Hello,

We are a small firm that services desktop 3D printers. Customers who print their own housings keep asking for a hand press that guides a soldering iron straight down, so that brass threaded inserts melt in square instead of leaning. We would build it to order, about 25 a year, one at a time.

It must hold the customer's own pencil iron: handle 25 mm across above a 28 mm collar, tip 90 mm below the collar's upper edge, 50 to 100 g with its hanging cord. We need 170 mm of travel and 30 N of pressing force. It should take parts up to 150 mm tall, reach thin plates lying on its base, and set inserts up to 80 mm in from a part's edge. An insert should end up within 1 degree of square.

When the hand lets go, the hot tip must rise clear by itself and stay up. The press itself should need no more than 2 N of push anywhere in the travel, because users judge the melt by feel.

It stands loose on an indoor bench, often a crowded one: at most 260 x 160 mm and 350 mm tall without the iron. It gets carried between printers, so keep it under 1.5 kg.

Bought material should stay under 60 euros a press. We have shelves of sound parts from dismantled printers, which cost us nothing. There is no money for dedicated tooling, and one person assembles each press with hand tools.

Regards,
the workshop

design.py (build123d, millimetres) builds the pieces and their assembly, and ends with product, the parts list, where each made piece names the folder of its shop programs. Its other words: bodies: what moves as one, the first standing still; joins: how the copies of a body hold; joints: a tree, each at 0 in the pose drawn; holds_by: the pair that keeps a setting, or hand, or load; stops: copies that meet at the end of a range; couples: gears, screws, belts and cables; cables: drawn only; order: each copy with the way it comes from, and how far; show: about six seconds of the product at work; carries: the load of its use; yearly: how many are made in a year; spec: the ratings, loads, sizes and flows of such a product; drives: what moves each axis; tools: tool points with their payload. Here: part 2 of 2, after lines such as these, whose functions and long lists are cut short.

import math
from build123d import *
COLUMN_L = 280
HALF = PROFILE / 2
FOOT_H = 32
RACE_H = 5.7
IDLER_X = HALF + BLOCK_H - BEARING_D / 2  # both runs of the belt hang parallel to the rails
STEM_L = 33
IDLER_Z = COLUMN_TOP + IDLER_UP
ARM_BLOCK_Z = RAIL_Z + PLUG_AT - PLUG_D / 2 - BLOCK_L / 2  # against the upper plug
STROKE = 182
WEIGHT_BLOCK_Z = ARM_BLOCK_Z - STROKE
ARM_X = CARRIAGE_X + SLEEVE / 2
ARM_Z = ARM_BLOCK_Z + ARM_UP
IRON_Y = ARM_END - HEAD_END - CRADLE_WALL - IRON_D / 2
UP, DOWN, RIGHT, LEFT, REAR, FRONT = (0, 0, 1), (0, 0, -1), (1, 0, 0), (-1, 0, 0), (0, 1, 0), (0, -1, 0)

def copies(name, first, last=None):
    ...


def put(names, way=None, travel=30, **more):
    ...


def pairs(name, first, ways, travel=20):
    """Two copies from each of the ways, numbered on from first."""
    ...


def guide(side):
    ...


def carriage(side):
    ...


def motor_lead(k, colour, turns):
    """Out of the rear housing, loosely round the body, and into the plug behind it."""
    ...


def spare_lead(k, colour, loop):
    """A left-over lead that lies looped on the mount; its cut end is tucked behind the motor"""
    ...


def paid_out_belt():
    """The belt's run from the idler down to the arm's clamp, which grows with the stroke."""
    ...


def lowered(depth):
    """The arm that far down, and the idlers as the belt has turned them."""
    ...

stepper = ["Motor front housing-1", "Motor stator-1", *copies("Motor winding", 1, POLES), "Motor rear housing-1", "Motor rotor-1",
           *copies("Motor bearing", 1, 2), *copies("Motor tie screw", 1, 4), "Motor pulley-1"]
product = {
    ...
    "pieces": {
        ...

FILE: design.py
        "Black foot screw": {"bought": "TAPPING 2.9x13", "finish": "blackened steel"},
    },
    "bodies": {
        "frame": ["Base board-1"],
        "arm": [*carriage(1), "Carriage plate-1", "Arm bracket-1", "Arm-1", "Head sleeve-1", "Cradle-1", *copies("Clamp screw", 1, 4),
                *copies("Slot nut M5", 9, 14), *copies("Bracket screw", 1, 2), *copies("Button screw", 5, 6), *copies("Washer M5", 5, 6),
                *copies("Clamp washer", 1, 4), *copies("Cone washer", 1, 2), *copies("Strap screw", 1, 2)],
        "weight": [*carriage(2), "Carriage plate-2", "Motor mount-1", *stepper, "Motor plug-1", "Spare plug-1",  # the rotor is free to turn, but nothing turns it
                   *copies("Motor screw", 1, 4), *copies("Ballast screw", 1, 4), *copies("Ballast spacer", 1, 4),
                   *copies("Trim washer", 1, 2)],
        "arm idler": copies("Idler outer ring", 1, 2),
        "weight idler": copies("Idler outer ring", 3, 4),
    },
    "joins": [
        ["Cradle-1", "Head sleeve-1", "glue"],
        ["Tip sheet-1", "Base board-1", "glue"],
        ["Trim washer-1", "Motor mount-1", "glue"],
        ["Trim washer-2", "Trim washer-1", "glue"],
        *[[f"Stop plug-{k}", f"Rail-{(k + 1) // 2}", "press"] for k in range(1, 5)],
    ],
    "joints": [
        {"name": "press", "type": "slide", "on": "frame", "moves": "arm", "at": [HALF + RACE_H, 0, ARM_BLOCK_Z], "axis": DOWN, "range": [0, STROKE], "holds_by": "hand"},
        {"name": "weight", "type": "slide", "on": "frame", "moves": "weight", "at": [-HALF - RACE_H, 0, WEIGHT_BLOCK_Z], "axis": UP, "range": [0, STROKE]},
        {"name": "arm idler", "type": "hinge", "on": "frame", "moves": "arm idler", "at": [IDLER_X, 0, IDLER_Z], "axis": REAR},
        {"name": "weight idler", "type": "hinge", "on": "frame", "moves": "weight idler", "at": [-IDLER_X, 0, IDLER_Z], "axis": REAR},
    ],
    "stops": [
        {"joint": "press", "at": 0, "between": ["Block end cap-1", "Stop plug-1"]},
        {"joint": "press", "at": STROKE, "between": ["Block end cap-3", "Stop plug-3"]},
    ],
    # One open belt, clamped to both blocks, lifts the weight as far as the arm goes down.
    "couples": [
        {"follows": "weight", "drive": "press", "ratio": 1, "between": ["Carriage plate-2", "Carriage plate-1"], "belt": "Belt-1"},
    ],
    "drives": [],  # worked by hand
    # The press has no supply rail, driver, sensor or switch; the iron brings its own.
    # The motor's leads are wound up and plugged into nothing.
    "cables": [
        paid_out_belt(),
        motor_lead(0, "#d8404a", 3),
        motor_lead(1, "#1fa5ad", 3),
        motor_lead(2, "#2a3f9e", 3),
        motor_lead(3, "black", 2),
        spare_lead(0, "#d8404a", [(19, 24, -8), (20, 23.5, 8), (19, 12, 21), (9, -1, 23), (-3, -3, 21), (-7, 4, 17), (2, 11, 16)]),
        spare_lead(1, "white", [(21, 24, -8), (21, 23.5, 10), (21, 9, 29), (20, -8, 25), (11, -10, 18), (7, 1, 17), (8, 12, 16)]),
        spare_lead(2, "black", [(23, 24, -8), (23, 23.5, 12), (22, 5, 31), (21, -14, 24), (13, -13, 15), (9, 0, 13), (10, 11, 14)]),
    ],
    # The user ties in the iron; 100 g includes its hanging cord. With its two 12 g washers the weight side is then 87 g (0.85 N)
    # heavier, against 0.5 N of drag in blocks and idlers. For a heavier iron, up to two more drop over the motor's shaft.
    "tools": [{"on": "Cradle-1", "at": [ARM_X, IRON_Y, ARM_Z], "payload_kg": 0.1}],
    "order": [
        {"group": "idlers", "steps": [
            put("Top plate-1"),
            put(copies("Axle screw", 1, 2), FRONT),
            put(["Washer M3-1", "Washer M3-6"], REAR),
            put(["Spacer bearing-1", "Spacer bearing-3"], REAR),
            put(["Washer M3-2", "Washer M3-7"], REAR),
            put(["Idler inner ring-1", "Idler outer ring-1"], REAR),
            put(["Idler inner ring-3", "Idler outer ring-3"], REAR),
            put(["Washer M3-3", "Washer M3-8"], REAR),
            put(["Idler inner ring-2", "Idler outer ring-2"], REAR),
            put(["Idler inner ring-4", "Idler outer ring-4"], REAR),
            put(["Washer M3-4", "Washer M3-9"], REAR),
            put(["Spacer bearing-2", "Spacer bearing-4"], REAR),
            put(["Washer M3-5", "Washer M3-10"], REAR),
            put("Top plate-2", REAR),
            put(copies("Axle nut", 1, 2), REAR),
        ]},
        # The mast is built lying on the bench, with the face that is worked on upward: no block runs off and no plate slides down.
        {"group": "mast", "steps": [
            put("Column-1"),
            put(copies("Slot nut M3", 1, 8), UP, COLUMN_L),
            put(copies("Slot nut M5", 1, 4), DOWN, 2 * FOOT_H),
            put(copies("Slot nut M5", 5, 8), UP, STEM_L),
            put("Foot-1", DOWN, FOOT_H),
            *pairs("Button screw", 1, (FRONT, LEFT)),
            put(guide(1), RIGHT),
            put(copies("Rail screw", 1, 4), RIGHT),
            put(copies("Stop plug", 1, 2), RIGHT),
            put(guide(2), LEFT),
            put(copies("Rail screw", 5, 8), LEFT),
            put(copies("Stop plug", 3, 4), LEFT),
            put("@idlers", UP, 2 * STEM_L),
            *pairs("Washer M5", 1, (FRONT, REAR)),
            *pairs("Top screw", 1, (FRONT, REAR)),
            put("Belt-1", in_place="threaded"),
            # each plate takes a belt end in its groove and is laid on its block against the ledge; the tongue then locates what follows
            put("Carriage plate-1", RIGHT),
            put("Arm bracket-1", RIGHT),
            put(copies("Clamp washer", 1, 4), RIGHT),
            put(copies("Clamp screw", 1, 4), RIGHT),
            put("Carriage plate-2", LEFT),
            put("Motor mount-1", LEFT),
            put(copies("Ballast spacer", 1, 4), LEFT, 10),
            put(copies("Ballast screw", 1, 4), LEFT, 20),
            put(stepper, DOWN),
            put(copies("Motor screw", 1, 4), UP),
            put("Trim washer-1", UP),
            put("Trim washer-2", UP),
            put(["Motor plug-1", "Spare plug-1"], REAR),  # they come crimped on their leads, which are wound up here
        ]},
        put("Base board-1"),
        put("Tip sheet-1", UP),
        put("@mast", UP),
        put([*copies("Foot screw", 1, 3), "Black foot screw-1"], UP),
        {"group": "arm", "steps": [
            put("Arm-1"),
            put(copies("Slot nut M5", 9, 10), REAR, 40),
            put(copies("Slot nut M5", 11, 14), FRONT, 40),
        ]},
        put("@arm", FRONT, 40),
        put(copies("Bracket screw", 1, 2), UP, 20),
        {"group": "head", "steps": [put("Head sleeve-1"), put("Cradle-1", UP)]},
        put("@head", FRONT, 40),
        put(copies("Cone washer", 1, 2), UP),
        put(copies("Strap screw", 1, 2), UP),
        put(copies("Washer M5", 5, 6), LEFT, 10),
        put(copies("Button screw", 5, 6), LEFT, 20),
    ],
    "show": [
        {"move": lowered(STROKE - 12), "seconds": 2},
        {"move": lowered(STROKE - 4), "seconds": 2, "steady": True},
        {"move": lowered(0), "seconds": 2},
    ],
    "carries": [{"on": ["Cradle-1"], "newtons": 30}],
    "spec": {
        "grams": 1384,
        "work": [{"drive": "press", "by": "hand", "out": "press", "travel": 170, "newtons": 30}],
        "loads": [{"on": "Cradle-1", "newtons": 30, "way": UP}],
        "mates": [["Motor mount-1", "NEMA 17"]],
    },
}
